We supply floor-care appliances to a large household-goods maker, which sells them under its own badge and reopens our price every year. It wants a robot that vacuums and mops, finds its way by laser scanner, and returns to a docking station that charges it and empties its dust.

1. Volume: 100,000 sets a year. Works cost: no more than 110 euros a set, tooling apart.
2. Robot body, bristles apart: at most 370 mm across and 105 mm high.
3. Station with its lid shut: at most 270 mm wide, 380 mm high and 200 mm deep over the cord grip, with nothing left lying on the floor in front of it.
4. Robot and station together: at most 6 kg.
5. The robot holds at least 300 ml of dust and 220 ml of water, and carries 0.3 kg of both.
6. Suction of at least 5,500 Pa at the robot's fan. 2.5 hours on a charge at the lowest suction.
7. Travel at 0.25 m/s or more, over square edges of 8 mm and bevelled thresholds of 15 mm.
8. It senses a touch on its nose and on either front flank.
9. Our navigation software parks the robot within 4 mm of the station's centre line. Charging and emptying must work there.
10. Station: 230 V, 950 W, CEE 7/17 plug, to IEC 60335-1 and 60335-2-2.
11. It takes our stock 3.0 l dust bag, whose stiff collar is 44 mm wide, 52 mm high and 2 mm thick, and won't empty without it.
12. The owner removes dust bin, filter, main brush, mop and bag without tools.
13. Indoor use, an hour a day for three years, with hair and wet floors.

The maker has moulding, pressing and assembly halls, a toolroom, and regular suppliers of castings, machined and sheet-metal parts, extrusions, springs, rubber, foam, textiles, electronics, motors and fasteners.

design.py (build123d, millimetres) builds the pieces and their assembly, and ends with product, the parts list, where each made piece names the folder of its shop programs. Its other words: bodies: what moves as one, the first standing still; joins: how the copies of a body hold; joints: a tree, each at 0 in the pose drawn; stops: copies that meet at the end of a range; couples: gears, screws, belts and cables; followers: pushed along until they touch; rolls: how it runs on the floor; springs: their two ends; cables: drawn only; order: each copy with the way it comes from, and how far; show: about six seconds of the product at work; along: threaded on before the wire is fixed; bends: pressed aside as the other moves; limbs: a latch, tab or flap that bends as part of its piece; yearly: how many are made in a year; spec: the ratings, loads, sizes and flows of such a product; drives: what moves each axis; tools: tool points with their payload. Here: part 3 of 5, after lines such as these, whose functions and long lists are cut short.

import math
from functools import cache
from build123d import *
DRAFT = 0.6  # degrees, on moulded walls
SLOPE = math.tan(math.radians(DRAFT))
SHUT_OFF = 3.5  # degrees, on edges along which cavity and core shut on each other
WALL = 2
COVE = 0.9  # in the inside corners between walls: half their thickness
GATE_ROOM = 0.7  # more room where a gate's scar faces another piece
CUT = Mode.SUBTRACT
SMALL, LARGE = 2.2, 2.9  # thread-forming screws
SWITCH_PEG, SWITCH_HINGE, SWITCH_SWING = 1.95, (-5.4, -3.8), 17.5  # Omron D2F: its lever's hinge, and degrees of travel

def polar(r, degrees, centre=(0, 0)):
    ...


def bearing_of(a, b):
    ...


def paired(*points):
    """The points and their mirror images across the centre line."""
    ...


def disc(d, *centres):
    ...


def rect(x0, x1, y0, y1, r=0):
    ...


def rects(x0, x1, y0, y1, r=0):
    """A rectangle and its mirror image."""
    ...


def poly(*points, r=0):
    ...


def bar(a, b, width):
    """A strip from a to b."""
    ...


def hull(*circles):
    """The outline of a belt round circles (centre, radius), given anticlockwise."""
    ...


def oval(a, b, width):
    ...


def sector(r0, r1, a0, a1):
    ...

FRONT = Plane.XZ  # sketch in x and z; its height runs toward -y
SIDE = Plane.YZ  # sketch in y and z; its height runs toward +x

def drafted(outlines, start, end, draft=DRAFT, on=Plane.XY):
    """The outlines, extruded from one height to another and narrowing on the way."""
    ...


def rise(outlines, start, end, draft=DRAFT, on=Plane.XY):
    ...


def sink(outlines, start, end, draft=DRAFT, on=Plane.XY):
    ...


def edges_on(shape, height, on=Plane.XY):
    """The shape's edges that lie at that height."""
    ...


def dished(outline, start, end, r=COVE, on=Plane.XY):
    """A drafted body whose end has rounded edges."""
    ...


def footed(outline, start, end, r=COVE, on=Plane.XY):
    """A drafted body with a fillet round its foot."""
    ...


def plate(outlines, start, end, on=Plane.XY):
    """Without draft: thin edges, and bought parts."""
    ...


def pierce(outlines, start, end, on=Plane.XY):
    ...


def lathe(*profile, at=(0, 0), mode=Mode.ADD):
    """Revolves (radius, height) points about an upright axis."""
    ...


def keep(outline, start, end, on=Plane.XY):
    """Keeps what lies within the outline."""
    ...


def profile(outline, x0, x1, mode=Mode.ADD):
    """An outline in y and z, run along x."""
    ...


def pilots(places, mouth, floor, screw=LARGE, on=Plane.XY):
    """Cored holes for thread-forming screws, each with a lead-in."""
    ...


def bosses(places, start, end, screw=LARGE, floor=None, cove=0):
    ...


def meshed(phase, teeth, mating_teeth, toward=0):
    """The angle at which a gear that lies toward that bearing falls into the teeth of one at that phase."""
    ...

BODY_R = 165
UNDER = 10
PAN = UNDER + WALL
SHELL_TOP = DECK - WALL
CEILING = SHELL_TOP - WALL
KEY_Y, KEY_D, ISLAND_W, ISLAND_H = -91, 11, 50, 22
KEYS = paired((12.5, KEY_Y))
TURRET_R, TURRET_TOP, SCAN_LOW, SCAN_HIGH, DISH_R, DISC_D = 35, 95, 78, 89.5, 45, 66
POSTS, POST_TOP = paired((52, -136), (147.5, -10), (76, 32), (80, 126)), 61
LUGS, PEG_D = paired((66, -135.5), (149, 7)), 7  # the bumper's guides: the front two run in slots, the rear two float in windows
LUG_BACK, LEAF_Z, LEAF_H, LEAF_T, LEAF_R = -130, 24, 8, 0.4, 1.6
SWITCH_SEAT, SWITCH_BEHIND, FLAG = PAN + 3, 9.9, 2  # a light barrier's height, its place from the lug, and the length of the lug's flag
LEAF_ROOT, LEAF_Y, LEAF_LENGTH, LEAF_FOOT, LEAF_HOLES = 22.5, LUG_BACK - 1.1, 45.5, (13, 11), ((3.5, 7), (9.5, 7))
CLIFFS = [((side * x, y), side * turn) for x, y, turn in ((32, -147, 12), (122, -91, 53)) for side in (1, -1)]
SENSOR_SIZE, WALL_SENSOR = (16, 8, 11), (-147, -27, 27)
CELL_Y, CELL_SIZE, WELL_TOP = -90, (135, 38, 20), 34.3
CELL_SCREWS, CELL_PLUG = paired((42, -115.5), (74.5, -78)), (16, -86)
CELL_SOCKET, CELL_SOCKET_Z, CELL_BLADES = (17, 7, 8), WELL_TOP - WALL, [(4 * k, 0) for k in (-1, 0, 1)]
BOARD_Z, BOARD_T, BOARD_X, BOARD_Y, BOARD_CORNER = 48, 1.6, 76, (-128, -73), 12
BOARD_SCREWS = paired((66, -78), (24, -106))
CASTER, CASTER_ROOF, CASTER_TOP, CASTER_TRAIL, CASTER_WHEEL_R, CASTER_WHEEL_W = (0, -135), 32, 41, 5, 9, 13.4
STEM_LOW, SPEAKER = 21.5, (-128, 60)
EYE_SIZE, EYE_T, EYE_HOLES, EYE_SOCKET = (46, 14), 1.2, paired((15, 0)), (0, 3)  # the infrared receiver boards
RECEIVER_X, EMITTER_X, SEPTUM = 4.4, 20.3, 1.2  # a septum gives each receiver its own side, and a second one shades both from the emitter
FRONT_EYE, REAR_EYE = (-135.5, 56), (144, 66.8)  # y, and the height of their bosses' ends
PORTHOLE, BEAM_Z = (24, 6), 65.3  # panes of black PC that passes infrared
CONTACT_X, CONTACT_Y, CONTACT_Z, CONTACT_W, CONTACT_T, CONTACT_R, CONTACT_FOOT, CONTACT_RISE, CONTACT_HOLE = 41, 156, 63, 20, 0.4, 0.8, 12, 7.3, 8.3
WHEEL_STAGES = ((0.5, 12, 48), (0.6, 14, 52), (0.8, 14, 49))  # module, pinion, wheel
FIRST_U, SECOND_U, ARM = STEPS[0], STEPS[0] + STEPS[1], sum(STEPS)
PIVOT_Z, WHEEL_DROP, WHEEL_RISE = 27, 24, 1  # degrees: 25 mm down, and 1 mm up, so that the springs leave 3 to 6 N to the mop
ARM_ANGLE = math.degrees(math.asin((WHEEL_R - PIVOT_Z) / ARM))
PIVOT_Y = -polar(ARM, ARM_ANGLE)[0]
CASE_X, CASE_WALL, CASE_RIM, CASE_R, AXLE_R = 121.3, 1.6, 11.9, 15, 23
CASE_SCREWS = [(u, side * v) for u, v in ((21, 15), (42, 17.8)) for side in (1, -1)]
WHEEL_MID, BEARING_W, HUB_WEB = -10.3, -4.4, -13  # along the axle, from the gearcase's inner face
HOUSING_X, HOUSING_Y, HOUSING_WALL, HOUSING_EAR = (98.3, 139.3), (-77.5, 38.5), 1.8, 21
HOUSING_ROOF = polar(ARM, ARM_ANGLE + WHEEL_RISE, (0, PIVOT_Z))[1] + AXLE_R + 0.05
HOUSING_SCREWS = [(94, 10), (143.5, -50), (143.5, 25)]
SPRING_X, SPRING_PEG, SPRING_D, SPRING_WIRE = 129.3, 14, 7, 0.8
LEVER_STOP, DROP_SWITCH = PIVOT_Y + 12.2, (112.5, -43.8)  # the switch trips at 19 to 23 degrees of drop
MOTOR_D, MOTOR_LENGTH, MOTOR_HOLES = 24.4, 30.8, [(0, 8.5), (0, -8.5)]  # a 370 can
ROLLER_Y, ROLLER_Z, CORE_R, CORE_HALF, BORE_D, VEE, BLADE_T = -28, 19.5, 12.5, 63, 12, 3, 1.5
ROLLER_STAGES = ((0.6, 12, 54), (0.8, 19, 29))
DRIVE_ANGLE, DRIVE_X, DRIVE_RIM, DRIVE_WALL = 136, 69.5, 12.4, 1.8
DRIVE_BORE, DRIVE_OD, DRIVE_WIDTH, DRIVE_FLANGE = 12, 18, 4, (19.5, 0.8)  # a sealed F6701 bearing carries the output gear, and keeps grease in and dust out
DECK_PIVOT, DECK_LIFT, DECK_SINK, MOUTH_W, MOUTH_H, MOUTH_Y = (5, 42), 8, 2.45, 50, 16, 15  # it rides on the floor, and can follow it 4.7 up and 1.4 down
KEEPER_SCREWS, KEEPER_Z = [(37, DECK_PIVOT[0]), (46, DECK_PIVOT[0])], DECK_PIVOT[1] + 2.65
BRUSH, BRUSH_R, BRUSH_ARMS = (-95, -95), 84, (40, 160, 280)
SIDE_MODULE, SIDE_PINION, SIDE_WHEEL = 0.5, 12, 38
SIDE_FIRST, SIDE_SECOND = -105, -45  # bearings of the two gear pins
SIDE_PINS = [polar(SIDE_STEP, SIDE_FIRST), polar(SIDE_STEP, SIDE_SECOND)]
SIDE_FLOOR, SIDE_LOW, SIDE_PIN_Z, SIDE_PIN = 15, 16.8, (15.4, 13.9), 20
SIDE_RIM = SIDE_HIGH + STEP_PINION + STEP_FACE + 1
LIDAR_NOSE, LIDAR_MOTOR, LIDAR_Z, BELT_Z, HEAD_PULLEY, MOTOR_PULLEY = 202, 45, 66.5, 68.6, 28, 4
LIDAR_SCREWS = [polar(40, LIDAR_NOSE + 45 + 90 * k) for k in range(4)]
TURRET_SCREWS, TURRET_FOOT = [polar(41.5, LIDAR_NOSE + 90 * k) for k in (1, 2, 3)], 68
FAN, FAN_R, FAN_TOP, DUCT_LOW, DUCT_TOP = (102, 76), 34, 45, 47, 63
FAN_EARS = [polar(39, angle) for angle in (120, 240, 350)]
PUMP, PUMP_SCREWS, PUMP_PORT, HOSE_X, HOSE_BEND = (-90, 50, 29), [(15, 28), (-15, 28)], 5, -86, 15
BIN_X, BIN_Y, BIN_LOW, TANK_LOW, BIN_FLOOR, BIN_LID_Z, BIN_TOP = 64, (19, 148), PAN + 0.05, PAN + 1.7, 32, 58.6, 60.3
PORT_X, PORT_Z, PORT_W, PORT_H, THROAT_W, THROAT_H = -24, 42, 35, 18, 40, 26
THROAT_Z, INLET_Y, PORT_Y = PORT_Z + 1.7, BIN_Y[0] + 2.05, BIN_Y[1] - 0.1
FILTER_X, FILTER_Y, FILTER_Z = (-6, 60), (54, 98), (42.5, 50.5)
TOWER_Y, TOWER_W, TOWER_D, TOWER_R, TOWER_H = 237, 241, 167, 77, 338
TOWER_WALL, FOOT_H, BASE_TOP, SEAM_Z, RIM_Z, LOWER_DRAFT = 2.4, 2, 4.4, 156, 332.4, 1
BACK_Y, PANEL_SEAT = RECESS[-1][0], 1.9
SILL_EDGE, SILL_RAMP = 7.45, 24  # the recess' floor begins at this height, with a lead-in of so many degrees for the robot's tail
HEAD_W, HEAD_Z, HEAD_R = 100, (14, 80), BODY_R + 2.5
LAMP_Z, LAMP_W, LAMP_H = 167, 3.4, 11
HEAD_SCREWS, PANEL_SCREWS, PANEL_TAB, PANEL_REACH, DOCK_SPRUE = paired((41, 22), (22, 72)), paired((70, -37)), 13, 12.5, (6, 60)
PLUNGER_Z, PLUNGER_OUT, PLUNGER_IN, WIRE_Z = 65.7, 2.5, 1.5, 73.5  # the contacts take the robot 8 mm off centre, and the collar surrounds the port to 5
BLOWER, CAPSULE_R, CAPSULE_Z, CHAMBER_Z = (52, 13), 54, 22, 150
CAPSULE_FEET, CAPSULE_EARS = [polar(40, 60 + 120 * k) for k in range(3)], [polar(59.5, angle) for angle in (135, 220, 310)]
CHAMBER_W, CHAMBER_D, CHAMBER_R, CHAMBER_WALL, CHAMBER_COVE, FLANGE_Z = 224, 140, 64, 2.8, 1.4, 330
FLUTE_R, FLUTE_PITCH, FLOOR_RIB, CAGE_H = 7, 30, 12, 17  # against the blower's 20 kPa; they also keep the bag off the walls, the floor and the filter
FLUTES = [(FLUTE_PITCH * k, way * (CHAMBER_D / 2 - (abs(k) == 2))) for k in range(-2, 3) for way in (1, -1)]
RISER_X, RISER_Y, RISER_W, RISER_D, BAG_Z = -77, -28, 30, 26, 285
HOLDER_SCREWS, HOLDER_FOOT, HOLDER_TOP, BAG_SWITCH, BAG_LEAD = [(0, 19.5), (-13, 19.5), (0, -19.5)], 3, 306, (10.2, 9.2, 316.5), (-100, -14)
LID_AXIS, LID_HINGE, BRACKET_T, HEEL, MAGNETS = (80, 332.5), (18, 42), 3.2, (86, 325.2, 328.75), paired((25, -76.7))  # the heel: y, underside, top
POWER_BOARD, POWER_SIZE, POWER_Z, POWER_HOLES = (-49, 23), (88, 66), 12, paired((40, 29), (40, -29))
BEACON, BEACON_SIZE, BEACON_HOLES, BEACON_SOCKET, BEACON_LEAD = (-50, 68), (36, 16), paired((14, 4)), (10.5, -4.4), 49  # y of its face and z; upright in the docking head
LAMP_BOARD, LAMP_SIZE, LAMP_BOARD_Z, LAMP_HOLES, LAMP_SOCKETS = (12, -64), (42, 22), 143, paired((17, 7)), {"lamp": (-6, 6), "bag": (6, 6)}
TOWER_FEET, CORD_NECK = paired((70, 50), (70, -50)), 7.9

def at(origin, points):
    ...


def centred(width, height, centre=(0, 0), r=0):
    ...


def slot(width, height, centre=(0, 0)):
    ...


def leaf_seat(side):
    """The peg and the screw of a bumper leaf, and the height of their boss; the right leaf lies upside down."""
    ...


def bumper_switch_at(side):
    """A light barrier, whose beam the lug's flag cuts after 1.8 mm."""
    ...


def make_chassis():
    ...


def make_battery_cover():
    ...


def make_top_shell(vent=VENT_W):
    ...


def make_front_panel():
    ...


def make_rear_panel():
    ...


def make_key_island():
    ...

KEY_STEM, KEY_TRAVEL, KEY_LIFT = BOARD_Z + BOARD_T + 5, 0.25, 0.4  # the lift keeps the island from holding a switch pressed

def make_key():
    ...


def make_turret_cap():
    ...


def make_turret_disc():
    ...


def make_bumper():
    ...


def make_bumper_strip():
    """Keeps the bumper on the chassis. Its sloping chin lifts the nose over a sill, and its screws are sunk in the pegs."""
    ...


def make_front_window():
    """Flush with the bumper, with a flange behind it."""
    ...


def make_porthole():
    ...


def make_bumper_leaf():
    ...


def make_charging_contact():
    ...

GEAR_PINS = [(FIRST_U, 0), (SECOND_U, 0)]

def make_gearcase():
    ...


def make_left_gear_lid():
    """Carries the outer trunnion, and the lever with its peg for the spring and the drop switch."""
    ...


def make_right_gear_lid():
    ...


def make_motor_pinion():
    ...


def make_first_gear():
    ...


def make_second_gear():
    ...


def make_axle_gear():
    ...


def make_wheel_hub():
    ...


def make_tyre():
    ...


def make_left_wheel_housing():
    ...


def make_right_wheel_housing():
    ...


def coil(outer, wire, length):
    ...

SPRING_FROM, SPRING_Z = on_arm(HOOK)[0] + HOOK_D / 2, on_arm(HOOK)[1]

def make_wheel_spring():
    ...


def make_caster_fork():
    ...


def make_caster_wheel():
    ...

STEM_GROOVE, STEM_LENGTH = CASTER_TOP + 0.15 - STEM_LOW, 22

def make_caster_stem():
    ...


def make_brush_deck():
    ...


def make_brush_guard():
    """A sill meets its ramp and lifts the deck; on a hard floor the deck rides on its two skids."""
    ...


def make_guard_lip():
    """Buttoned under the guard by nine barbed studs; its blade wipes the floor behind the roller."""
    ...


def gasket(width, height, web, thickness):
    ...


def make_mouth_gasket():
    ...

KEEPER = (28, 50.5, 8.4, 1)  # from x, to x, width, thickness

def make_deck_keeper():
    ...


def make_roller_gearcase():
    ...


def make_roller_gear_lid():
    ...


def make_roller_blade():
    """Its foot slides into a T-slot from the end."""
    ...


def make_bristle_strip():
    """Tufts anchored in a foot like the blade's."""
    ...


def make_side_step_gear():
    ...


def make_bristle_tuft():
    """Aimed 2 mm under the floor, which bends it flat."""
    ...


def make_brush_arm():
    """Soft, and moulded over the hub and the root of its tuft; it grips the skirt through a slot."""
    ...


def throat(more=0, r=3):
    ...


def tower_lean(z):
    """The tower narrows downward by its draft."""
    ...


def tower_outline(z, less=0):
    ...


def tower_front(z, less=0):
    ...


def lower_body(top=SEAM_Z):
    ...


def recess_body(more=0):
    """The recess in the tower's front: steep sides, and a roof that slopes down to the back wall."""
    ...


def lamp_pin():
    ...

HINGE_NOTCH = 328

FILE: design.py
def rim_notches():
    """A finger notch under the lid's front edge, and room for its rear edge to swing and for the hinges' heels."""
    return [*drafted(rect(-30, 30, -110, -78), RIM_Z, FLANGE_Z + 0.2, 30), *drafted(rect(-70.2, 70.2, LID_AXIS[0] - 6, 110), RIM_Z, HINGE_NOTCH, SHUT_OFF),
            *drafted(rects(LID_HINGE[0] - 0.7, LID_HINGE[1] + 0.7, LID_AXIS[0] - 6, 110), HINGE_NOTCH, HEEL[1] - 2.4, SHUT_OFF)]


def make_upper_shell():
    with BuildPart() as part:
        rise(tower_outline(RIM_Z), RIM_Z, SEAM_Z + 0.5)
        sink(tower_outline(RIM_Z, TOWER_WALL), RIM_Z, SEAM_Z)
        sink(tower_outline(RIM_Z, 1.2), RIM_Z, FLANGE_Z)
        sink(tower_outline(SEAM_Z, 1.12), SEAM_Z, SEAM_Z + 3)
        add([*rim_notches(), *lamp_pin()], mode=CUT)
    return part.part


GUIDE_FOOT = LAMP_BOARD_Z - EYE_T - 1.6 - LAMP_Z


def make_lamp_guide():
    """A facet at its foot turns the green lamp's light upward, and a frosted wedge at its head turns it out; +z is out of the tower."""
    with BuildPart() as part:
        profile(poly((GUIDE_FOOT, -3), (-LAMP_H / 2, -3), (LAMP_H / 2 + 2, -1), (LAMP_H / 2 + 2, 0), (-LAMP_H / 2 - 3, 0), (GUIDE_FOOT + 2.2, -0.4), (GUIDE_FOOT, -2.6)), -3.5, 3.5)
        rise(oval((0, -(LAMP_H - LAMP_W) / 2), (0, (LAMP_H - LAMP_W) / 2), LAMP_W), 0, TOWER_WALL + 0.1)
    return part.part


def make_dock_panel():
    back = -BACK_Y
    with BuildPart() as part:
        add(recess_body(PANEL_SEAT - 0.1))
        add(lower_body(), mode=Mode.INTERSECT)
        rise([centred(11, WALL + 0.1, (x, PANEL_TAB + 1)) for x, _ in PANEL_SCREWS], back - 1.5, back - PANEL_REACH, on=FRONT)
        rise(disc(4.4, DOCK_SPRUE), back - 1.5, back - PANEL_REACH, on=FRONT)
        recess = recess_body()
        add(recess.fillet(COVE, edges_on(recess, back, FRONT)), mode=CUT)
        low, high = (polar(way * 4, SILL_RAMP, (tower_front(SILL_EDGE), SILL_EDGE)) for way in (-1, 1))
        profile(poly(low, high, (low[0], high[1])), -BIN_X, BIN_X, CUT)
        pierce([hull(((x, y), 1.6), ((x, y + 8), 1.8)) for x, y in PANEL_SCREWS], PANEL_TAB - 1, PANEL_TAB + 3)
        rise(disc(3.6, *paired((CONTACT_X, PLUNGER_Z))), back, back + 3, on=FRONT)
        pierce([throat(0.1), disc(3.2, *HEAD_SCREWS), disc(4.4, *paired((CONTACT_X, WIRE_Z))), slot(8, 4.4, (BEACON_SOCKET[0], BEACON_LEAD))], back, back - 2, FRONT)
    return part.part


ROBOT_AXIS = (0, -TOWER_Y)
PLUNGER_TIP = CONTACT_Y - TOWER_Y
PLUNGER_STOP = -69.5  # the inner end of a plunger's guide
PANE_Y = HEAD_R + WALL - TOWER_Y + 0.1  # the back of the beacon's pane


def head_bores():
    return [*drafted(throat(-0.1), -BACK_Y, 82, on=FRONT), *drafted(disc(5.3, *paired((CONTACT_X, PLUNGER_Z))), -PLUNGER_STOP, 82, on=FRONT),
            *drafted(slot(*PORTHOLE, (0, BEAM_Z)), 72, -PANE_Y, on=FRONT)]


def make_dock_head():
    """Its front follows the robot's tail."""
    back, outline = -BACK_Y, lambda less: rect(-HEAD_W / 2 + less, HEAD_W / 2 - less, HEAD_Z[0] + less, HEAD_Z[1] - less, 6 - less)
    with BuildPart() as room:
        rise(outline(WALL), back, 80, on=FRONT)
        sink(throat(1.6), 80, back, on=FRONT)
        sink(disc(6.4, *HEAD_SCREWS), 80, back, on=FRONT)
        sink(disc(9, *paired((CONTACT_X, PLUNGER_Z))), 80, -PLUNGER_STOP, on=FRONT)
        sink([disc(4.9, *at((0, BEACON[1]), BEACON_HOLES))], 70, -BEACON[0], on=FRONT)
        sink(centred(SEPTUM + 0.4, PORTHOLE[1] + 3, (0, BEAM_Z)), 70, -BEACON[0] + 0.2, on=FRONT)
        pierce(disc(2 * HEAD_R + 2 * WALL, ROBOT_AXIS), 0, 100)
        front = max(room.faces().filter_by(GeomType.CYLINDER), key=lambda face: face.area)
        fillet([*front.outer_wire().edges(), *max(front.inner_wires(), key=lambda wire: wire.length).edges()], 0.8)
    with BuildPart() as part:
        rise(outline(0), back, 80, on=FRONT)
        pierce(disc(2 * HEAD_R, ROBOT_AXIS), 0, 100)
        add(room.part, mode=CUT)
        add(head_bores(), mode=CUT)
        pilots(HEAD_SCREWS, back, back + 22.5, on=FRONT)
        pilots(at((0, BEACON[1]), BEACON_HOLES), -BEACON[0], -BEACON[0] + 12, SMALL, FRONT)
    return part.part


def make_dock_collar():
    """Soft foam round the emptying port; the robot's tail squeezes it by 1 of its 3.7 mm."""
    with BuildPart() as part:
        plate(centred(THROAT_W + 11, THROAT_H + 10.2, (PORT_X, THROAT_Z), 7) - throat(), 60, 85, FRONT)
        keep(disc(2 * HEAD_R, ROBOT_AXIS), 0, 100)
        pierce(disc(2 * BODY_R - 2.4, ROBOT_AXIS), 0, 100)
    return part.part


PLUNGER_NECK, PLUNGER_BACK = PLUNGER_STOP + PLUNGER_OUT - PLUNGER_TIP, BACK_Y - 3 - PLUNGER_IN - PLUNGER_TIP
PLUNGER_PROFILE = [(0, 0), (2, 0), (2.5, 0.5), (2.5, PLUNGER_NECK), (4, PLUNGER_NECK), (4, PLUNGER_NECK + 1.6), (2, PLUNGER_NECK + 1.6), (2, PLUNGER_BACK), (0, PLUNGER_BACK)]


def make_dock_plunger():
    with BuildPart() as part:
        lathe(*PLUNGER_PROFILE)
    return part.part


PLUNGER_SPRING = (6, 0.5, BACK_Y - PLUNGER_TIP - PLUNGER_NECK - 1.6)


def make_plunger_spring():
    return coil(*PLUNGER_SPRING)


def riser_outline(less=0):
    """From the port across to the right end, and up; in x and z."""
    half, bend = RISER_W / 2 - less, 22
    centre, end, top = (RISER_X + bend, THROAT_Z + bend), PORT_X + THROAT_W / 2 + 2 - less, CHAMBER_Z + 5
    with BuildSketch() as sketch:
        with BuildLine():
            Polyline((centre[0], THROAT_Z - half - 0.6), (end, THROAT_Z - half - 0.6), (end, THROAT_Z + half + 0.6), (centre[0], THROAT_Z + half + 0.6))
            RadiusArc((centre[0], THROAT_Z + half + 0.6), (RISER_X + half, centre[1] - 0.6 + 1.2), bend - half)
            Polyline((RISER_X + half, centre[1] + 0.6), (RISER_X + half, top), (RISER_X - half, top), (RISER_X - half, centre[1] - 0.6))
            RadiusArc((RISER_X - half, centre[1] - 0.6), (centre[0], THROAT_Z - half - 0.6), -bend - half)
        make_face()
        fillet(sketch.vertices().group_by(Axis.X)[-1], 3.4 - less)
    return sketch.sketch


RISER_FRONT, RISER_BACK = -RISER_Y + RISER_D / 2, -RISER_Y - RISER_D / 2 + WALL


def riser_channel():
    return dished(riser_outline(1.8), RISER_BACK, RISER_FRONT - WALL, on=FRONT)


def make_riser():
    with BuildPart() as part:
        rise(riser_outline(), RISER_BACK, RISER_FRONT, on=FRONT)
        keep(disc(TOWER_W), 0, CHAMBER_Z)
        rise(throat(-0.2), RISER_FRONT, RISER_FRONT + 7, on=FRONT)
        add(riser_channel(), mode=CUT)
        sink(throat(-1.7), RISER_FRONT - WALL, RISER_FRONT + 7, on=FRONT)
    return part.part


def make_riser_cover():
    with BuildPart() as part:
        plate(riser_outline() & rect(-150, 50, 0, CHAMBER_Z), RISER_BACK, RISER_BACK - WALL, FRONT)
        plate((riser_outline(1.9) - riser_outline(3.1)) & rect(-150, 50, 0, CHAMBER_Z - 4), RISER_BACK, RISER_BACK + 1.5, FRONT)
    return part.part


def make_blower_capsule():
    floor = CAPSULE_Z + WALL
    with BuildPart() as part:
        rise(disc(2 * CAPSULE_R), CHAMBER_Z, CAPSULE_Z)
        rise([disc(6.6, *CAPSULE_EARS), *(bar(ear, polar(CAPSULE_R - 1, bearing_of((0, 0), ear)), 2.4) for ear in CAPSULE_EARS)], CHAMBER_Z, CHAMBER_Z - 12)
        sink(disc(2 * CAPSULE_R - 4.4), CHAMBER_Z, floor)
        pilots(CAPSULE_EARS, CHAMBER_Z, CHAMBER_Z - 12)
        rise(disc(40), floor, floor + 14)
        sink(disc(36.1), floor + 14, floor)
        pierce([disc(3.2, *CAPSULE_FEET), *(sector(24, 46, 120 * k - 45, 120 * k + 45) for k in range(3))], CAPSULE_Z, floor)
    return part.part


BLOWER_LOW, BLOWER_NECK, BLOWER_TOP, BLOWER_R = CAPSULE_Z + 8, 110, CHAMBER_Z - 6, 47.5


def make_blower_seat():
    with BuildPart() as part:
        lathe((6, 0), (17.9, 0), (18.1, 13), (12, 13), (11.9, 6), (6, 6))
    return part.part


def make_blower_ring():
    with BuildPart() as part:
        lathe((BLOWER_R, -12), (CAPSULE_R - 2.3, -12), (CAPSULE_R - 2.1, 6.8), (28, 6.8), (28, 0), (BLOWER_R, 0))
    return part.part


def chamber_outline(less=0):
    return centred(CHAMBER_W - 2 * less, CHAMBER_D - 2 * less, r=CHAMBER_R - less)


def lid_pin_hole(side, d, start, end, draft=DRAFT):
    return drafted(disc(d, LID_AXIS), side * start, side * end, draft, SIDE)


def lug_eye(side):
    return lid_pin_hole(side, 3.2, LID_HINGE[1] + 1, LID_HINGE[0] - 1, 0)


def hinge_brackets(y0, y1, more=0):
    """Two brackets hold each hinge pin in double shear."""
    return [outline for x in (LID_HINGE[0], LID_HINGE[1] - BRACKET_T) for outline in rects(x - more, x + BRACKET_T + more, y0, y1)]


def flutes(more=0):
    return drafted(disc(2 * (FLUTE_R + more + SLOPE * (FLANGE_Z - CHAMBER_Z)), *FLUTES), CHAMBER_Z, RIM_Z if more else FLANGE_Z)


def fluted(start, end, less, r):
    """The chamber's outside, or its room, with the corners of its flutes and of its floor rounded."""
    with BuildPart() as body:
        rise(chamber_outline(less), start, end)
        add(flutes(less), mode=CUT)
        on_flute = lambda point: any(math.dist((point.X, point.Y), flute) < FLUTE_R + less + 1.5 for flute in FLUTES)
        fillet([edge for edge in body.edges() if edge.length > 150 and on_flute(edge @ 0.5) and abs((edge @ 0.5).Y) > CHAMBER_D / 2 - 12], r + 0.5)
        fillet(edges_on(body.part, end), r)
    return body.part


def riser_section(less=0, r=3):
    return centred(RISER_W - 2 * less, RISER_D - 2 * less, r=r - min(less, 2))


def make_bag_chamber():
    floor, riser, (axis, high), (heel, low, top) = CHAMBER_Z + 2.2, Pos(RISER_X, RISER_Y), LID_AXIS, HEEL
    # the open lid leans on the heels, so that pin and stop load the same gusseted brackets
    with BuildPart() as hinges:
        profile([disc(6.2, LID_AXIS), poly((CHAMBER_D / 2 - 2, 290), (axis + 0.6, low - 2), (heel, low), (heel, top), (axis + 3.1, top), (axis + 3.1, high), (axis - 3.1, high), (axis - 3.1, RIM_Z), (CHAMBER_D / 2 - 2, RIM_Z))], -50, 50)
        add([*drafted(hinge_brackets(60, 90), FLANGE_Z, 280), *drafted(hinge_brackets(60, 90), FLANGE_Z, TOWER_H)], mode=Mode.INTERSECT)
        rise(rects(LID_HINGE[0] + 1, LID_HINGE[1] - 1, axis + 1, heel), top, low)
    with BuildPart() as part:
        add(fluted(FLANGE_Z, CHAMBER_Z, 0, CHAMBER_COVE + floor - CHAMBER_Z))
        plate(tower_outline(FLANGE_Z, 1.35), FLANGE_Z, RIM_Z)
        fillet(part.faces().filter_by_position(Axis.Z, FLANGE_Z - 0.01, FLANGE_Z + 0.01)[0].inner_wires()[0].edges(), CHAMBER_COVE)
        pierce([rect(-70, 70, axis - 5, 90), rect(TOWER_W / 2 - tower_lean(FLANGE_Z) - 1.35 - GATE_ROOM, TOWER_W, -30, 30)], FLANGE_Z, RIM_Z)  # room for the lid's swing, and a flat for the gate
        rise(disc(8.4, *MAGNETS), FLANGE_Z, FLANGE_Z - 2.2)
        pierce(disc(6.1, *MAGNETS), RIM_Z, RIM_Z - 3)
        add(hinges.part)
        add([fluted(RIM_Z, floor, CHAMBER_WALL, CHAMBER_COVE), *lug_eye(1), *lug_eye(-1)], mode=CUT)
        # ribs along y under the floor, and along x on it
        under = [*(rect(x - 0.9, x + 0.9, -51, 56) for x in range(-51, -8, 14)), *(rect(x - 0.9, x + 0.9, 0, reach) for x, reach in ((-67, 54), (-83, 51)))]
        over = [rect(x0, x1, y - 0.9, y + 0.9) for x0, x1, y in ((-56, 80, -44), (-56, 0, -22), (-56, 8, 0), (-100, 8, 22), (-89, 18, 44))]
        add([*(footed(rib, CHAMBER_Z, CHAMBER_Z - FLOOR_RIB, 0.6) for rib in under), *(footed(rib, floor, floor + FLOOR_RIB, 0.6) for rib in over)])
        # blower inlet: a grille inside the motor filter's rim
        add(footed(disc(74, BLOWER), floor, floor + 6, 0.6))
        add(dished(disc(70.1, BLOWER), floor + 6, floor, 0.6), mode=CUT)
        pierce([Pos(*BLOWER) * sector(r, r + 8, 60 * k + 6, 60 * k + 54) for r in (7, 18) for k in range(6)], CHAMBER_Z, floor)
        # socket of the riser, bosses of the bag holder and the lamp board
        rise(riser * riser_section(-2, 3), CHAMBER_Z, CHAMBER_Z - 4)
        sink(riser * centred(RISER_W + 0.3, RISER_D + 0.3), CHAMBER_Z - 4, CHAMBER_Z)
        pierce([riser * riser_section(-0.6), disc(3.2, *at(BLOWER, CAPSULE_EARS)), disc(5, BAG_LEAD)], CHAMBER_Z, floor)
        rise(disc(6.2, *at((RISER_X, RISER_Y), HOLDER_SCREWS)), CHAMBER_Z, CHAMBER_Z - 8)
        pilots(at((RISER_X, RISER_Y), HOLDER_SCREWS), floor, CHAMBER_Z - 6.5)
        bosses(at(LAMP_BOARD, LAMP_HOLES), CHAMBER_Z + 1, LAMP_BOARD_Z, SMALL, floor=CHAMBER_Z)
    return part.part


def make_filter_cage():
    """Lies over the motor filter's rim, and lifts off for washing once the bag is out. The bag lies on its fins, and the air comes in between them from all sides."""
    with BuildPart() as part:
        lathe((37.4, 1), (38.9, 1), (39, 7.6), (34.5, 7.6), (34.5, 6), (37.3, 6))
        rise([disc(12), *(bar(polar(5 if k % 2 else 18, 22.5 * k), polar(38, 22.5 * k), 1.5) for k in range(16)), disc(38) - disc(35)], 6, 7.6, 0)
        rise([bar(polar(9 if k % 2 else 18, 22.5 * k), polar(38, 22.5 * k), 1.5) for k in range(16)], 7.6, CAGE_H)
        pierce(disc(8), 6, 7.6)
    return part.part


HOLDER_LOW, COLLAR_X, COLLAR_W, COLLAR_T = CHAMBER_Z + 2.2, RISER_W / 2 + 0.2, 44, 2
BAG_MOUTH, BAG_GASKET_WEB, BAG_GASKET_T, BAG_GASKET_X = (19, 30), 4, 3, COLLAR_X - 1.8  # the gasket lies in a pocket round the mouth, and presses the collar on its rails


def holder_pin():
    pocket = centred(*(size + 2 * BAG_GASKET_WEB + 0.2 for size in BAG_MOUTH), (0, BAG_Z), BAG_GASKET_WEB + 1)
    return [*drafted(centred(*BAG_MOUTH, (0, BAG_Z), 6), RISER_W / 2 + 1, RISER_W / 2 - 5, on=SIDE), *drafted(pocket, RISER_W / 2 + 1, BAG_GASKET_X, on=SIDE)]

def make_bag_holder():
    """Carries the riser on up to the bag's collar, which slides down between its rails."""
    half, x = COLLAR_W / 2, COLLAR_X
    with BuildPart() as part:
        add(footed(riser_section(-0.15, 5), HOLDER_LOW + HOLDER_FOOT, HOLDER_TOP))
        plate([riser_section(-2), oval(*HOLDER_SCREWS[:2], 8), oval(*HOLDER_SCREWS[::2], 8), rect(HOLDER_SCREWS[1][0] - 4, 0, 0, HOLDER_SCREWS[1][1])], HOLDER_LOW, HOLDER_LOW + HOLDER_FOOT)
        rise(rect(x - 3.4, x - 0.02, -half - 2, half + 2), BAG_Z - 24, HOLDER_TOP)
        for way in (1, -1):
            rise([rect(x - 1, x + COLLAR_T + 2.4, way * (half + 0.1), way * (half + 2.3)), rect(x + COLLAR_T + 0.1, x + COLLAR_T + 2.3, way * (half - 3), way * (half + 1))], BAG_Z - 24, HOLDER_TOP)
        plate(rect(x - 1, x + COLLAR_T + 2.3, -half - 2, half + 2), BAG_Z - 24, BAG_Z - 22)
        add(dished(riser_section(WALL, 5), HOLDER_LOW, HOLDER_TOP - WALL), mode=CUT)
        pierce(disc(3.2, *HOLDER_SCREWS), HOLDER_LOW, HOLDER_LOW + HOLDER_FOOT)
        # the bag switch stands on a fin, hinge up, so that the collar runs down its lever
        peg_x, face, middle = BAG_SWITCH
        rise(rect(peg_x - 3, peg_x + 3, face - 2.2, face + 0.03), HOLDER_TOP, middle + 6)
        rise(disc(SWITCH_PEG, *((peg_x, middle + z) for z in (3.25, -3.25))), -face + 0.5, -face - 4.5, on=FRONT)
        add(holder_pin(), mode=CUT)
    return part.part


def make_riser_gasket():
    """Lies in the chamber's floor, between the riser and the bag holder."""
    with BuildPart() as part:
        plate(riser_section(-0.5) - centred(RISER_W - 5.2, RISER_D - 5.2, r=1), 0, 3)
    return part.part


def make_bag_gasket():
    return gasket(*BAG_MOUTH, BAG_GASKET_WEB, BAG_GASKET_T)


def lid_pin_cores(side):
    return [*lid_pin_hole(side, 2.97, LID_HINGE[1] + 1, LID_HINGE[0] + 2, 0), *lid_pin_hole(side, 4.6, 80, LID_HINGE[1])]


def lug_notches():
    return drafted(hinge_brackets(LID_AXIS[0] - 4.3, 120, 0.55), LID_AXIS[1] - 3.5, TOWER_H - WALL, SHUT_OFF)


def make_tower_lid():
    under = TOWER_H - WALL
    with BuildPart() as part:
        rise(tower_outline(TOWER_H, 0.1), RIM_Z + 0.5, TOWER_H)
        fillet(part.edges().group_by(Axis.Z)[-1], 1.3)
        rise(tower_outline(TOWER_H, 0.1), RIM_Z + 0.5, RIM_Z, 45)
        sink(tower_outline(TOWER_H, 2.1), RIM_Z, under)
        # the ribs bear the blower's 20 kPa, and end on a ring that lands on the chamber's flutes
        ribs = lambda less: [centred(1.5, (centred(0.1, TOWER_D, (x, 0)) & chamber_outline(less)).bounding_box().size.Y, (x, 0)) for x in range(-90, 91, FLUTE_PITCH // 2)]
        rise([chamber_outline(4) - chamber_outline(5.7), *ribs(5)], under, RIM_Z + 0.1)
        rise(ribs(11), under, under - 8)
        rise(disc(8.4, *MAGNETS), under, RIM_Z + 0.1)
        pierce(disc(6.1, *MAGNETS), RIM_Z, RIM_Z + 3.1)
        # a knuckle beside each bracket
        for x in [side * x for side in (1, -1) for x in (LID_HINGE[0] + 4.5, LID_HINGE[1] - 4.5)]:
            profile([disc(6.4, LID_AXIS), rect(LID_AXIS[0] - 3.2, LID_AXIS[0] + 3.2, LID_AXIS[1], under + 0.5)], x - 3.5, x + 3.5)
        add([*lug_notches(), *lid_pin_cores(1), *lid_pin_cores(-1)], mode=CUT)
    return part.part


def make_lid_gasket():
    with BuildPart() as part:
        plate(chamber_outline(-2.4), 0, 5)
        pierce(chamber_outline(2.6), 0, 5)
    return part.part


def make_motor_filter():
    with BuildPart() as part:
        plate(disc(70.5), 0, 6)
    return part.part


# ================================================================ boards, bare
def board(outline, holes, d, thickness):
    with BuildPart() as part:
        plate(outline, 0, thickness)
        pierce(disc(d, *holes), 0, thickness)
    return part.part


BOARD_OUTLINE = [(BOARD_X, BOARD_Y[1]), (-BOARD_X, BOARD_Y[1]), (-BOARD_X, BOARD_Y[0] + BOARD_CORNER), (-BOARD_X + BOARD_CORNER, BOARD_Y[0]), (BOARD_X - BOARD_CORNER, BOARD_Y[0]), (BOARD_X, BOARD_Y[0] + BOARD_CORNER)]


def make_main_board():
    return board(poly(*BOARD_OUTLINE), BOARD_SCREWS, 3.2, BOARD_T)


def make_receiver_board():
    return board(centred(*EYE_SIZE), EYE_HOLES, 2.4, EYE_T)


def make_power_board():
    return board(centred(*POWER_SIZE), POWER_HOLES, 3.2, BOARD_T)


def make_beacon_board():
    return board(centred(*BEACON_SIZE), BEACON_HOLES, 2.4, EYE_T)


def make_lamp_board():
    return board(centred(*LAMP_SIZE), LAMP_HOLES, 2.4, EYE_T)


# ================================================================ bought parts
def screw(d, length, head, high, point):
    with BuildPart() as part:
        lathe((0, -length), (d / 2 - point[0], -length), (d / 2, -length + point[1]), (d / 2, 0), (head / 2, 0), (head / 2, 0.55 * high), (0.32 * head, high), (0, high))
        pierce([centred(0.5 * head, 0.12 * head), centred(0.12 * head, 0.5 * head)], high, 0.45 * high)
    return part.part


def tapping_screw(d, length):
    return screw(d, length, round(1.9 * d, 1), 0.83 * d, (0.4 * d, 0.8 * d))


def machine_screw(d, length):
    return screw(d, length, {3: 5.6, 2.5: 5}[d], {3: 2.4, 2.5: 2.1}[d], (0.3, 0.35))


def dowel(d, length):
    with BuildPart() as part:
        lathe((0, 0), (0.4 * d, 0), (d / 2, 0.1 * d), (d / 2, length - 0.1 * d), (0.4 * d, length), (0, length))
    return part.part


def ring(bore, outside, width):
    with BuildPart() as part:
        plate(disc(outside) - disc(bore) if bore else disc(outside), 0, width)
    return part.part


def make_e_clip():
    with BuildPart() as part:
        plate(disc(9) - disc(4), 0, 0.7)
        pierce(poly((0, -1.67), (5, -1.9), (5, 1.9), (0, 1.67)), 0, 0.7)
    return part.part


def make_foot():
    with BuildPart() as part:
        lathe((0, 0), (6, 0), (5.2, -FOOT_H), (0, -FOOT_H))
    return part.part


def motor_can(d, length, boss, shaft, holes, thread):
    """The shaft leaves along +z from the front face."""
    with BuildPart() as part:
        lathe((0, -length), (d / 2 - 0.8, -length), (d / 2, -length + 0.8), (d / 2, -0.8), (d / 2 - 0.8, 0), (boss / 2, 0), (boss / 2, 1.5), (0, 1.5))
        pierce(disc(shaft + 0.1), -length, 2)
        pierce(disc(thread, *holes), 0, -4)
        plate([centred(2, 0.5, place) for place in paired((0.36 * d, 0))], -length, -length - 2.5)
    return part.part


def motor_shaft(d, length, out, behind=0):
    with BuildPart() as part:
        plate(disc(d), -length - behind, out)
        if behind:
            plate(disc(10), -length - behind, -length - behind + 1.8)  # the encoder's magnet
    return part.part


def make_wheel_motor():
    with BuildPart() as part:
        add(motor_can(MOTOR_D, MOTOR_LENGTH, 6.4, 2, MOTOR_HOLES, 3))
        plate(disc(22) - disc(4), -MOTOR_LENGTH - 0.6, -MOTOR_LENGTH - 1.8)  # encoder board and its two Hall sensors
        plate([centred(3, 1.6, (0, 6.5)), centred(3, 1.6, (0, -6.5))], -MOTOR_LENGTH - 1.8, -MOTOR_LENGTH - 4)
    return part.part


def make_battery():
    long, wide, high = CELL_SIZE
    with BuildPart() as part:
        profile(slot(wide, high, (0, high / 2)), -long / 2, long / 2)
        plate([centred(0.8, 4, blade) for blade in at((CELL_PLUG[0], CELL_PLUG[1] - CELL_Y), CELL_BLADES)], high, high + 5.5)
    return part.part


def make_battery_socket():
    """Takes the pack's three blades; a sprung ear at each end latches over the panel."""
    long, wide, high = CELL_SOCKET
    with BuildPart() as part:
        plate(centred(long + 3, wide + 3, r=0.5), 0, 1)
        plate(centred(long, wide), 1, high)
        plate([poly((side * long / 2, 2.85), (side * (long / 2 + 0.6), 2.85), (side * long / 2, 6)) for side in (1, -1)], -2.5, 2.5, FRONT)
        pierce(rects(long / 2 - 1.8, long / 2 - 0.7, -wide, wide), 1, high - 1)
        pierce(rects(long / 2 - 1.8, long / 2 + 1, -wide, wide), 1, 1.3)
        pierce([centred(0.85, 4.6, blade) for blade in CELL_BLADES], 0, 6)
    return part.part


def make_drive_bearing_outer():
    """The F6701's flanged ring, with its balls and seals."""
    with BuildPart() as part:
        add(ring(DRIVE_BORE + 2.1, DRIVE_OD, DRIVE_WIDTH))
        plate(disc(DRIVE_FLANGE[0]) - disc(DRIVE_OD), DRIVE_WIDTH - DRIVE_FLANGE[1], DRIVE_WIDTH)
    return part.part


def make_microswitch():
    """Lies on its side; the lever is toward -y."""
    with BuildPart() as part:
        plate(rect(-6.4, 6.4, -4.5, 2), 0, 5.8)
        plate([rect(x - 0.45, x + 0.45, 2, 4.5) for x in (-5.08, 0, 5.08)], 2.7, 3.1)
        pierce(disc(2, *paired((3.25, 0))), 0, 5.8)
        pierce([disc(1.06, SWITCH_HINGE), rect(-5.51, -4.9, -5, SWITCH_HINGE[1])], 1.05, 4.75)
    return part.part


def make_switch_lever():
    """Hinged in its switch. Its tip stands 9.5 from the switch's holes, and the contact changes over at 6.8 +- 1.5."""
    with BuildPart() as part:
        plate([disc(1, SWITCH_HINGE), poly((-5.5, SWITCH_HINGE[1]), (-5.5, -4.9), (9.5, -9.5), (9.5, -9.25), (-5.25, -4.72), (-5.25, SWITCH_HINGE[1]))], 1.1, 4.7)
    return part.part


def make_light_barrier():
    """Lies on its side, its slot open toward -y; the beam crosses the slot 2.5 behind the tips."""
    with BuildPart() as part:
        plate(rect(-7, 7, -8.5, 2), 0, 5.8)
        pierce(rect(-2.5, 2.5, -9, -2.5), 0, 5.8)
        plate([rect(x - 0.45, x + 0.45, 2, 4.5) for x in (-5, 0, 5)], 2.7, 3.1)
        pierce(disc(2, *paired((3.25, 0))), 0, 5.8)
    return part.part


def make_key_switch():
    with BuildPart() as part:
        plate(centred(6, 6), 0, 3.5)
        pierce(disc(3.6), 3.5, 2.5 - KEY_TRAVEL)
    return part.part


def make_range_sensor():
    """Looks along -z."""
    long, wide, deep = SENSOR_SIZE
    with BuildPart() as part:
        plate(centred(long, wide), 0, deep)
        pierce(disc(4.4, *paired((3.6, 0))), 0, 0.8)
        pierce(centred(8.5, 3.6), deep, deep - 3)
    return part.part


def make_speaker():
    with BuildPart() as part:
        lathe((0, 1.5), (12, 0.3), (12, 0), (14, 0), (14, 2.6), (7.5, 3.6), (7.5, 6), (0, 6))
    return part.part


LIDAR_PULLEY = polar(LIDAR_MOTOR, LIDAR_NOSE)


def make_lidar_base():
    with BuildPart() as part:
        plate(hull(((0, 0), 33), (LIDAR_PULLEY, 13)), LIDAR_Z - 3, LIDAR_Z)
        plate([oval(ear, polar(30, bearing_of((0, 0), ear)), 7) for ear in LIDAR_SCREWS], LIDAR_Z - WALL, LIDAR_Z)
        plate(disc(MOTOR_D, LIDAR_PULLEY), LIDAR_Z - 3, LIDAR_Z - 15.5)
        plate(disc(20), LIDAR_Z, LIDAR_Z + 6)
        plate(centred(10, 5, (0, -26)), LIDAR_Z - 3, LIDAR_Z - 6)
        pierce(disc(2.5, *LIDAR_SCREWS), LIDAR_Z - 3, LIDAR_Z)
        pierce(disc(2.1, LIDAR_PULLEY), LIDAR_Z - 12, LIDAR_Z)
    return part.part


def pulley_rim(r):
    return [(r + 0.8, LIDAR_Z + 0.2), (r + 0.8, BELT_Z - 1), (r, BELT_Z - 1), (r, BELT_Z + 1), (r + 0.8, BELT_Z + 1)]


def make_lidar_head():
    scan, top = (SCAN_LOW + SCAN_HIGH) / 2, SCAN_HIGH + 0.5
    with BuildPart() as part:
        lathe((0, LIDAR_Z + 6.2), (10.1, LIDAR_Z + 6.2), (10.1, LIDAR_Z + 0.2), *pulley_rim(HEAD_PULLEY), (HEAD_PULLEY + 0.8, CEILING), (30.5, CEILING + 1), (30.5, top - 1), (29.5, top), (0, top))
        pierce([disc(7, (-9, scan)), slot(14, 8, (9, scan))], 24, 32, FRONT)
    return part.part


def make_lidar_pulley():
    with BuildPart() as part:
        lathe((0, LIDAR_Z - 11.8), (1, LIDAR_Z - 11.8), (1, LIDAR_Z + 0.2), *pulley_rim(MOTOR_PULLEY), (MOTOR_PULLEY + 0.8, BELT_Z + 1.7), (0, BELT_Z + 1.7))
    return part.part


def make_lidar_belt():
    loop = lambda more: hull(((0, 0), HEAD_PULLEY + more), (LIDAR_PULLEY, MOTOR_PULLEY + more))
    with BuildPart() as part:
        plate(loop(1.2) - loop(0), BELT_Z - 0.7, BELT_Z + 0.7)
    return part.part


def impeller(r, eye, low, high, blades):
    plate(disc(2 * r), low, low + 1)
    plate([bar(polar(eye, 360 * k / blades), polar(r - 0.6, 360 * k / blades + 45), 1) for k in range(blades)], low + 1, high)


def make_fan():
    """Volute with its inlet on top; motor and driver board hang below."""
    low = FAN_TOP - 17
    with BuildPart() as part:
        plate([disc(2 * FAN_R), rect(0, 44, -FAN_R + 1, -14)], low, FAN_TOP)
        plate([oval(ear, polar(30, bearing_of((0, 0), ear)), 11) for ear in FAN_EARS], DUCT_LOW - 5, DUCT_LOW - 3)
        plate(disc(42), low - 3, low)
        plate(disc(28), low - 12, low - 3)
        pierce([disc(2 * FAN_R - 3), rect(0, 45, -FAN_R + 2.5, -15.5)], low + 1.5, FAN_TOP - 1.5)
        pierce(disc(28), FAN_TOP - 2, FAN_TOP)
        pierce(disc(3.1), low - 10, low + 2)
        pierce(disc(7, *FAN_EARS), DUCT_LOW - 5, DUCT_LOW - 3)
    return part.part


def make_fan_impeller():
    with BuildPart() as part:
        plate(disc(3), FAN_TOP - 26.8, FAN_TOP - 10)
        impeller(26, 10, FAN_TOP - 15.3, FAN_TOP - 3, 9)
    return part.part


def make_grommet():
    with BuildPart() as part:
        lathe((2.4, 0), (4.4, 0), (4.4, 3), (3.5, 3), (3.5, 5), (4.4, 5), (4.4, 8), (2.4, 8))
    return part.part


def make_cable_grommet():
    with BuildPart() as part:
        lathe((1.15, -1.2), (3.6, -1.2), (3.6, 0), (2.5, 0), (2.5, 2.2), (3.6, 2.2), (3.6, 3.4), (1.15, 3.4))
    return part.part


def make_pump():
    """Lies along +y; both hose barbs are on its head."""
    ports = [(HOSE_X - PUMP[0], way * PUMP_PORT) for way in (-1, 1)]
    with BuildPart() as part:
        plate(centred(22, 22, r=4), 0, -22, FRONT)
        plate(disc(20), -22, -48, FRONT)
        plate(oval(*PUMP_SCREWS, 8), -1, 1)
        plate(disc(3.2, *ports), 0, 6, FRONT)
        pierce(disc(1.8, *ports), 6, -6, FRONT)
        pierce(oval(*ports, 3), -3, -7, FRONT)
        pierce(disc(3.2, *PUMP_SCREWS), -1, 1)
    return part.part


def make_tank_valve():
    with BuildPart() as part:
        lathe((1.85, 0), (4.5, 0), (4.5, 0.6), (3.7, 0.6), (3.7, 1.8), (4.1, 1.8), (3.2, 4), (1.85, 4))
    return part.part


def make_filter():
    (x0, x1), (y0, y1), (z0, z1) = FILTER_X, FILTER_Y, FILTER_Z
    folds = [(x0 + 1.5 + (x1 - x0 - 3) * k / 24, z0 + 1 if k % 2 else z1 - 1.6) for k in range(25)]
    with BuildPart() as part:
        plate(rect(x0 - 0.5, x1 + 0.5, y0 - 0.5, y1 + 0.5, 2) - rect(x0 + 1.7, x1 - 1.7, y0 + 1.7, y1 - 1.7), z0, z1)
        plate(poly(*folds, *((x, z + 1.1) for x, z in folds[::-1])), -y0 - 1.5, -y1 + 1.5, FRONT)
    return part.part


def make_blower():
    with BuildPart() as part:
        lathe((4.1, BLOWER_LOW + 3), (0, BLOWER_LOW + 3), (0, BLOWER_LOW), (12, BLOWER_LOW), (12, BLOWER_LOW + 12), (33, BLOWER_LOW + 20), (33, BLOWER_NECK), (BLOWER_R, BLOWER_NECK + 2), (BLOWER_R, BLOWER_TOP), (17, BLOWER_TOP),
              (17, BLOWER_TOP - 1.5), (BLOWER_R - 1.5, BLOWER_TOP - 1.5), (BLOWER_R - 1.5, BLOWER_NECK + 4), (26, BLOWER_NECK + 4), (26, BLOWER_LOW + 21), (4.1, BLOWER_LOW + 21))
        pierce(centred(26, 18, (0, BLOWER_LOW + 34), 3), -40, 40, FRONT)
    return part.part


def make_blower_rotor():
    with BuildPart() as part:
        plate(disc(8), BLOWER_LOW + 3.2, BLOWER_TOP - 8)
        plate(disc(22), BLOWER_LOW + 21.2, BLOWER_LOW + 38)
        plate(disc(38), BLOWER_LOW + 42, BLOWER_NECK - 4)
        impeller(41, 16, BLOWER_TOP - 15, BLOWER_TOP - 3, 9)
    return part.part


def make_dust_bag():
    x, low, high = RISER_X + COLLAR_X + COLLAR_T, HOLDER_LOW + CAGE_H, FLANGE_Z - 2.5
    sack = lambda less: (chamber_outline(5 + less) - disc(2 * (FLUTE_R + 5 + less), *FLUTES)) & rect(x + 3 + less, 200, -100, 100)
    with BuildPart() as part:
        plate(sack(0), low, high)
        profile(centred(COLLAR_W, 52, (RISER_Y, BAG_Z + 4)), x - COLLAR_T, x)
        pierce(poly(*at((x - COLLAR_T, BAG_Z - 22), [(0, 0), (1.2, 0), (0, 2.5)])), -RISER_Y - COLLAR_W, -RISER_Y + COLLAR_W, FRONT)  # leads the collar over the gasket
        profile(centred(26, 36, (RISER_Y, BAG_Z), 8), x, x + 3.5)
        pierce(sack(1), low + 1, high - 1)
        profile(centred(*BAG_MOUTH, (RISER_Y, BAG_Z), 6), x - 3, x + 6, CUT)
    return part.part


def make_cord_grip():
    """Its square neck takes a twist, and the flange inside the wall a pull of 60 N at 0.7 MPa."""
    half = CORD_NECK / 2
    with BuildPart() as part:
        plate(rect(-8, 8, -half, 7.5), -6.1, -2.6)
        plate(centred(CORD_NECK, CORD_NECK), -2.6, 0.2)
        plate(rect(-6, 6, -half, 6), 0.2, 2)
        rise(disc(CORD_NECK - 0.1), 2, 14, 2)
        pierce(disc(5.7), -6.1, 14)
    return part.part


def make_mains_plug():
    """CEE 7/17: pins of 4.8, 19 apart. Its cord enters along +z."""
    with BuildPart() as part:
        lathe((0, 0), (5, 0), (7, 16), (15, 26), (18.3, 34), (18.3, 40), (0, 40))
        plate(disc(4.8, *paired((9.5, 0))), 40, 59)
    return part.part


# ================================================================ placing
def frame(origin, x_dir, z_dir):
    return Location(Plane(origin, x_dir=x_dir, z_dir=z_dir))


def downward(places, z):
    """Screws that are driven from above, their heads on z."""
    return [Pos(x, y, z) for x, y in places]


def upward(places, z):
    return [Pos(x, y, z) * Rot(180, 0, 0) for x, y in places]


def facing_front(x, y, z):
    return frame((x, y, z), (1, 0, 0), (0, -1, 0))


def facing_rear(x, y, z):
    return frame((x, y, z), (-1, 0, 0), (0, 1, 0))


def along_x(x, y, z, way=1):
    return frame((x, y, z), (0, 1, 0), (way, 0, 0))


def turned(place, z, angle):
    return Pos(*place, z) * Rot(0, 0, angle)


def switch_at(centre, seat, side):
    return Pos(*centre, seat) if side > 0 else Pos(*centre, seat + 5.8) * Rot(0, 180, 0)


SIDES = (1, -1)
ARMS = [frame((side * CASE_X, PIVOT_Y, PIVOT_Z), (0, *polar(1, ARM_ANGLE)), (side, 0, 0)) for side in SIDES]
DRIVE = frame((DRIVE_X, ROLLER_Y, ROLLER_Z), (0, *polar(1, DRIVE_ANGLE)), (1, 0, 0))
ROLLER, SIDE_BOX, TOWER = Pos(0, ROLLER_Y, ROLLER_Z), Pos(*BRUSH), Pos(0, TOWER_Y)
FIRST_PHASE = meshed(0, *WHEEL_STAGES[0][1:])
SECOND_PHASE = meshed(FIRST_PHASE, *WHEEL_STAGES[1][1:])
AXLES = [arm * turned((ARM, 0), 0, meshed(SECOND_PHASE, *WHEEL_STAGES[2][1:])) for arm in ARMS]
STEP_PHASE = meshed(-DRIVE_ANGLE, *ROLLER_STAGES[1][:0:-1])
SIDE_PHASES = [0]  # motor pinion, first gear, second gear, output gear
for bearing in (SIDE_SECOND, bearing_of(*SIDE_PINS[::-1]), SIDE_FIRST + 180):
    SIDE_PHASES.insert(0, meshed(SIDE_PHASES[0], SIDE_WHEEL, SIDE_PINION, bearing))
SIDE_MOTOR = SIDE_BOX * turned((0, 0), SIDE_RIM + CASE_WALL, SIDE_FIRST) * Rot(180, 0, 0)
BARRIERS = [switch_at(bumper_switch_at(side), SWITCH_SEAT, side) for side in SIDES]
SWITCHES = [*(switch_at((side * DROP_SWITCH[0], DROP_SWITCH[1]), HOUSING_ROOF + HOUSING_WALL, side) for side in SIDES),
            TOWER * Pos(RISER_X, RISER_Y) * frame(BAG_SWITCH, (0, 0, -1), (0, 1, 0))]
LEVERS_HELD = (0, 0, 16.7)  # degrees: the bag's collar holds its lever down
LEVERS = [place * Pos(*SWITCH_HINGE) * Rot(0, 0, held) * Pos(*SWITCH_HINGE).inverse() for place, held in zip(SWITCHES, LEVERS_HELD)]
ROWS = [ROLLER * Rot(45 + 90 * k, 0, 0) for k in range(4)]
BEACON_PLACE, LAMP_PLACE = TOWER * facing_front(0, BEACON[0] + EYE_T, BEACON[1]), TOWER * Pos(*LAMP_BOARD, LAMP_BOARD_Z) * Rot(0, 180, 0)
EYES = [Pos(0, y, z) * Rot(0, 180, 0) * Rot(0, 0, turn) for (y, z), turn in ((FRONT_EYE, 0), (REAR_EYE, 180))]
WALL_BEARING = math.degrees(math.asin(WALL_SENSOR[1] / (BODY_R - 1.8)))
CASTER_AXLE = (CASTER[1] + CASTER_TRAIL, CASTER_WHEEL_R)
PLUG = (-70, TOWER_Y + 125, 18.3)

if __name__ == "__main__":
    small_6, small_9, small_19 = (tapping_screw(SMALL, length) for length in (6.5, 9.5, 19))
    large_9, large_13 = (tapping_screw(LARGE, length) for length in (9.5, 13))
    can_screw, brush_can_screw, gear_pin, side_pin, hinge_pin, lid_pin = machine_screw(3, 5), machine_screw(2.5, 5), dowel(2, 14), dowel(2, SIDE_PIN), dowel(2, 6), dowel(3, LID_HINGE[1] - LID_HINGE[0])
    gearcase, wheel_motor, wheel_rotor, motor_pinion = make_gearcase(), make_wheel_motor(), motor_shaft(2, MOTOR_LENGTH, 6, 4), make_motor_pinion()
    first_gear, second_gear, axle_gear, hub, tyre, wheel_spring = make_first_gear(), make_second_gear(), make_axle_gear(), make_wheel_hub(), make_tyre(), make_wheel_spring()
    axle_inner, axle_outer, blade, bristles, tuft, step_gear = ring(8, 10.6, 5), ring(10.9, 16, 5), make_roller_blade(), make_bristle_strip(), make_bristle_tuft(), make_side_step_gear()
    switch, lever, key, key_switch, key_stem, sensor = make_microswitch(), make_switch_lever(), make_key(), make_key_switch(), ring(0, 3.5, 2.5), make_range_sensor()
    leaf, contact, porthole, keeper, grommet, receiver = make_bumper_leaf(), make_charging_contact(), make_porthole(), make_deck_keeper(), make_grommet(), make_receiver_board()
    plunger, plunger_spring, foot, magnet, bin_magnet = make_dock_plunger(), make_plunger_spring(), make_foot(), ring(0, 6, 3), ring(0, 6, 2)
    barrier, brush_arm = make_light_barrier(), make_brush_arm()

    assembly = Compound(children=[
        Pos() * make_chassis(),  # Chassis-1
        Pos() * make_top_shell(),  # Top shell-1
        *[place * large_9 for place in upward(POSTS, POST_TOP - WALL)],  # Shell screw
        Pos() * make_front_panel(),  # Front panel-1
        Pos() * make_rear_panel(),  # Rear panel-1
        Pos() * make_turret_cap(),  # Turret cap-1
        Pos(0, 0, TURRET_TOP - 0.5) * make_turret_disc(),  # Turret disc-1
        *[place * small_6 for place in upward(TURRET_SCREWS, TURRET_FOOT - 1.8)],  # Turret screw
        Pos(0, KEY_Y, SHELL_TOP) * make_key_island(),  # Key island-1
        *[Pos(*place, KEY_STEM) * key for place in KEYS],  # Key
        *[Pos(*place, BOARD_Z + BOARD_T) * key_switch for place in KEYS],  # Key switch
        *[Pos(*place, KEY_STEM - 2.5) * key_stem for place in KEYS],  # Key switch stem
        Pos() * make_bumper(),  # Bumper-1
        Pos() * make_bumper_strip(),  # Bumper strip-1
        *[place * small_9 for place in upward(LUGS, UNDER - 0.1)],  # Strip screw
        Pos() * make_front_window(),  # Front window-1
        facing_rear(0, BODY_R - 2.7, BEAM_Z) * porthole,  # Porthole-1
        Rot(0, 0, -WALL_BEARING) * along_x(2.25 - BODY_R, 0, WALL_SENSOR[2], -1) * porthole,  # Porthole-2
        Pos(LEAF_ROOT, LEAF_Y, LEAF_Z) * leaf,  # Bumper leaf-1
        Pos(-LEAF_ROOT, LEAF_Y, LEAF_Z + LEAF_H) * Rot(0, 180, 0) * leaf,  # Bumper leaf-2
        *[Pos(*places[1], seat + LEAF_T) * small_6 for places, seat in map(leaf_seat, SIDES)],  # Leaf screw
        *[place * barrier for place in BARRIERS],  # Light barrier
        *[place * switch for place in SWITCHES],  # Microswitch
        *[place * lever for place in LEVERS],  # Switch lever
        *[turned(place, PAN, turn) * sensor for place, turn in CLIFFS],  # Cliff sensor
        along_x(WALL_SENSOR[0] - SENSOR_SIZE[2] / 2, *WALL_SENSOR[1:]) * sensor,  # Wall sensor-1
        *[place * receiver for place in EYES],  # Receiver board
        *[place * Pos(*hole, EYE_T) * small_6 for place in EYES for hole in EYE_HOLES],  # Receiver screw
        Pos(0, 0, BOARD_Z) * make_main_board(),  # Main board-1
        *[place * large_9 for place in downward(BOARD_SCREWS, BOARD_Z + BOARD_T)],  # Board screw
        Pos(0, CELL_Y, PAN) * make_battery(),  # Battery-1
        Pos(*CELL_PLUG, CELL_SOCKET_Z) * make_battery_socket(),  # Battery socket-1
        Pos() * make_battery_cover(),  # Battery cover-1
        *[place * small_6 for place in upward(CELL_SCREWS, PAN)],  # Cover screw
        *[turned((side * CONTACT_X, CONTACT_Y), CONTACT_Z, 180) * contact for side in SIDES],  # Charging contact
        *[place * small_6 for place in upward(paired((CONTACT_X, CONTACT_Y - CONTACT_HOLE)), CONTACT_Z)],  # Contact screw
        Pos(*SPEAKER, PAN + 1) * make_speaker(),  # Speaker-1
        # drive wheels, left then right
        Pos() * make_left_wheel_housing(),  # Left wheel housing-1
        Pos() * make_right_wheel_housing(),  # Right wheel housing-1
        *[place * large_9 for place in downward(paired(*HOUSING_SCREWS), HOUSING_EAR + WALL)],  # Housing screw
        *[arm * gearcase for arm in ARMS],  # Gearcase
        ARMS[0] * Pos(0, 0, CASE_RIM) * make_left_gear_lid(),  # Left gear lid-1
        ARMS[1] * Pos(0, 0, CASE_RIM) * make_right_gear_lid(),  # Right gear lid-1
        *[arm * place * small_6 for arm in ARMS for place in downward(CASE_SCREWS, CASE_RIM + CASE_WALL)],  # Gearcase screw
        *[arm * wheel_motor for arm in ARMS],  # Wheel motor
        *[arm * wheel_rotor for arm in ARMS],  # Wheel rotor
        *[arm * place * can_screw for arm in ARMS for place in downward(MOTOR_HOLES, CASE_WALL)],  # Motor screw
        *[arm * Pos(0, 0, 2) * motor_pinion for arm in ARMS],  # Motor pinion
        *[arm * Pos(*place, -1) * gear_pin for arm in ARMS for place in GEAR_PINS],  # Gear pin
        *[arm * turned(GEAR_PINS[0], 2, FIRST_PHASE) * first_gear for arm in ARMS],  # First gear
        *[arm * turned(GEAR_PINS[1], 2, SECOND_PHASE) * second_gear for arm in ARMS],  # Second gear
        *[axle * axle_gear for axle in AXLES],  # Axle gear
        *[axle * Pos(0, 0, BEARING_W) * axle_inner for axle in AXLES],  # Axle bearing inner
        *[axle * Pos(0, 0, BEARING_W) * axle_outer for axle in AXLES],  # Axle bearing outer
        *[axle * hub for axle in AXLES],  # Wheel hub
        *[axle * tyre for axle in AXLES],  # Tyre
        *[axle * Pos(0, 0, HUB_WEB - WALL) * Rot(180, 0, 0) * large_9 for axle in AXLES],  # Wheel screw
        *[facing_rear(side * SPRING_X, SPRING_FROM, SPRING_Z) * wheel_spring for side in SIDES],  # Wheel spring
        # caster
        Pos(*CASTER) * make_caster_fork(),  # Caster fork-1
        Pos(*CASTER, STEM_LOW) * make_caster_stem(),  # Caster stem-1
        Pos(*CASTER, STEM_LOW + STEM_GROOVE) * make_e_clip(),  # Caster clip-1
        along_x(0, *CASTER_AXLE) * make_caster_wheel(),  # Caster wheel-1
        along_x(-9, *CASTER_AXLE) * dowel(3, 18),  # Caster pin-1
        # brush deck
        Pos() * make_brush_deck(),  # Brush deck-1
        Pos() * make_brush_guard(),  # Brush guard-1
        Pos() * make_guard_lip(),  # Guard lip-1
        facing_rear(0, MOUTH_Y, DECK_PIVOT[1]) * make_mouth_gasket(),  # Mouth gasket-1
        *[turned((0, DECK_PIVOT[0]), KEEPER_Z, turn) * keeper for turn in (0, 180)],  # Deck keeper
        *[place * large_9 for place in downward(paired(*KEEPER_SCREWS), KEEPER_Z + KEEPER[3])],  # Keeper screw
        DRIVE * make_roller_gearcase(),  # Roller gearcase-1
        DRIVE * Pos(0, 0, DRIVE_RIM) * make_roller_gear_lid(),  # Roller gear lid-1
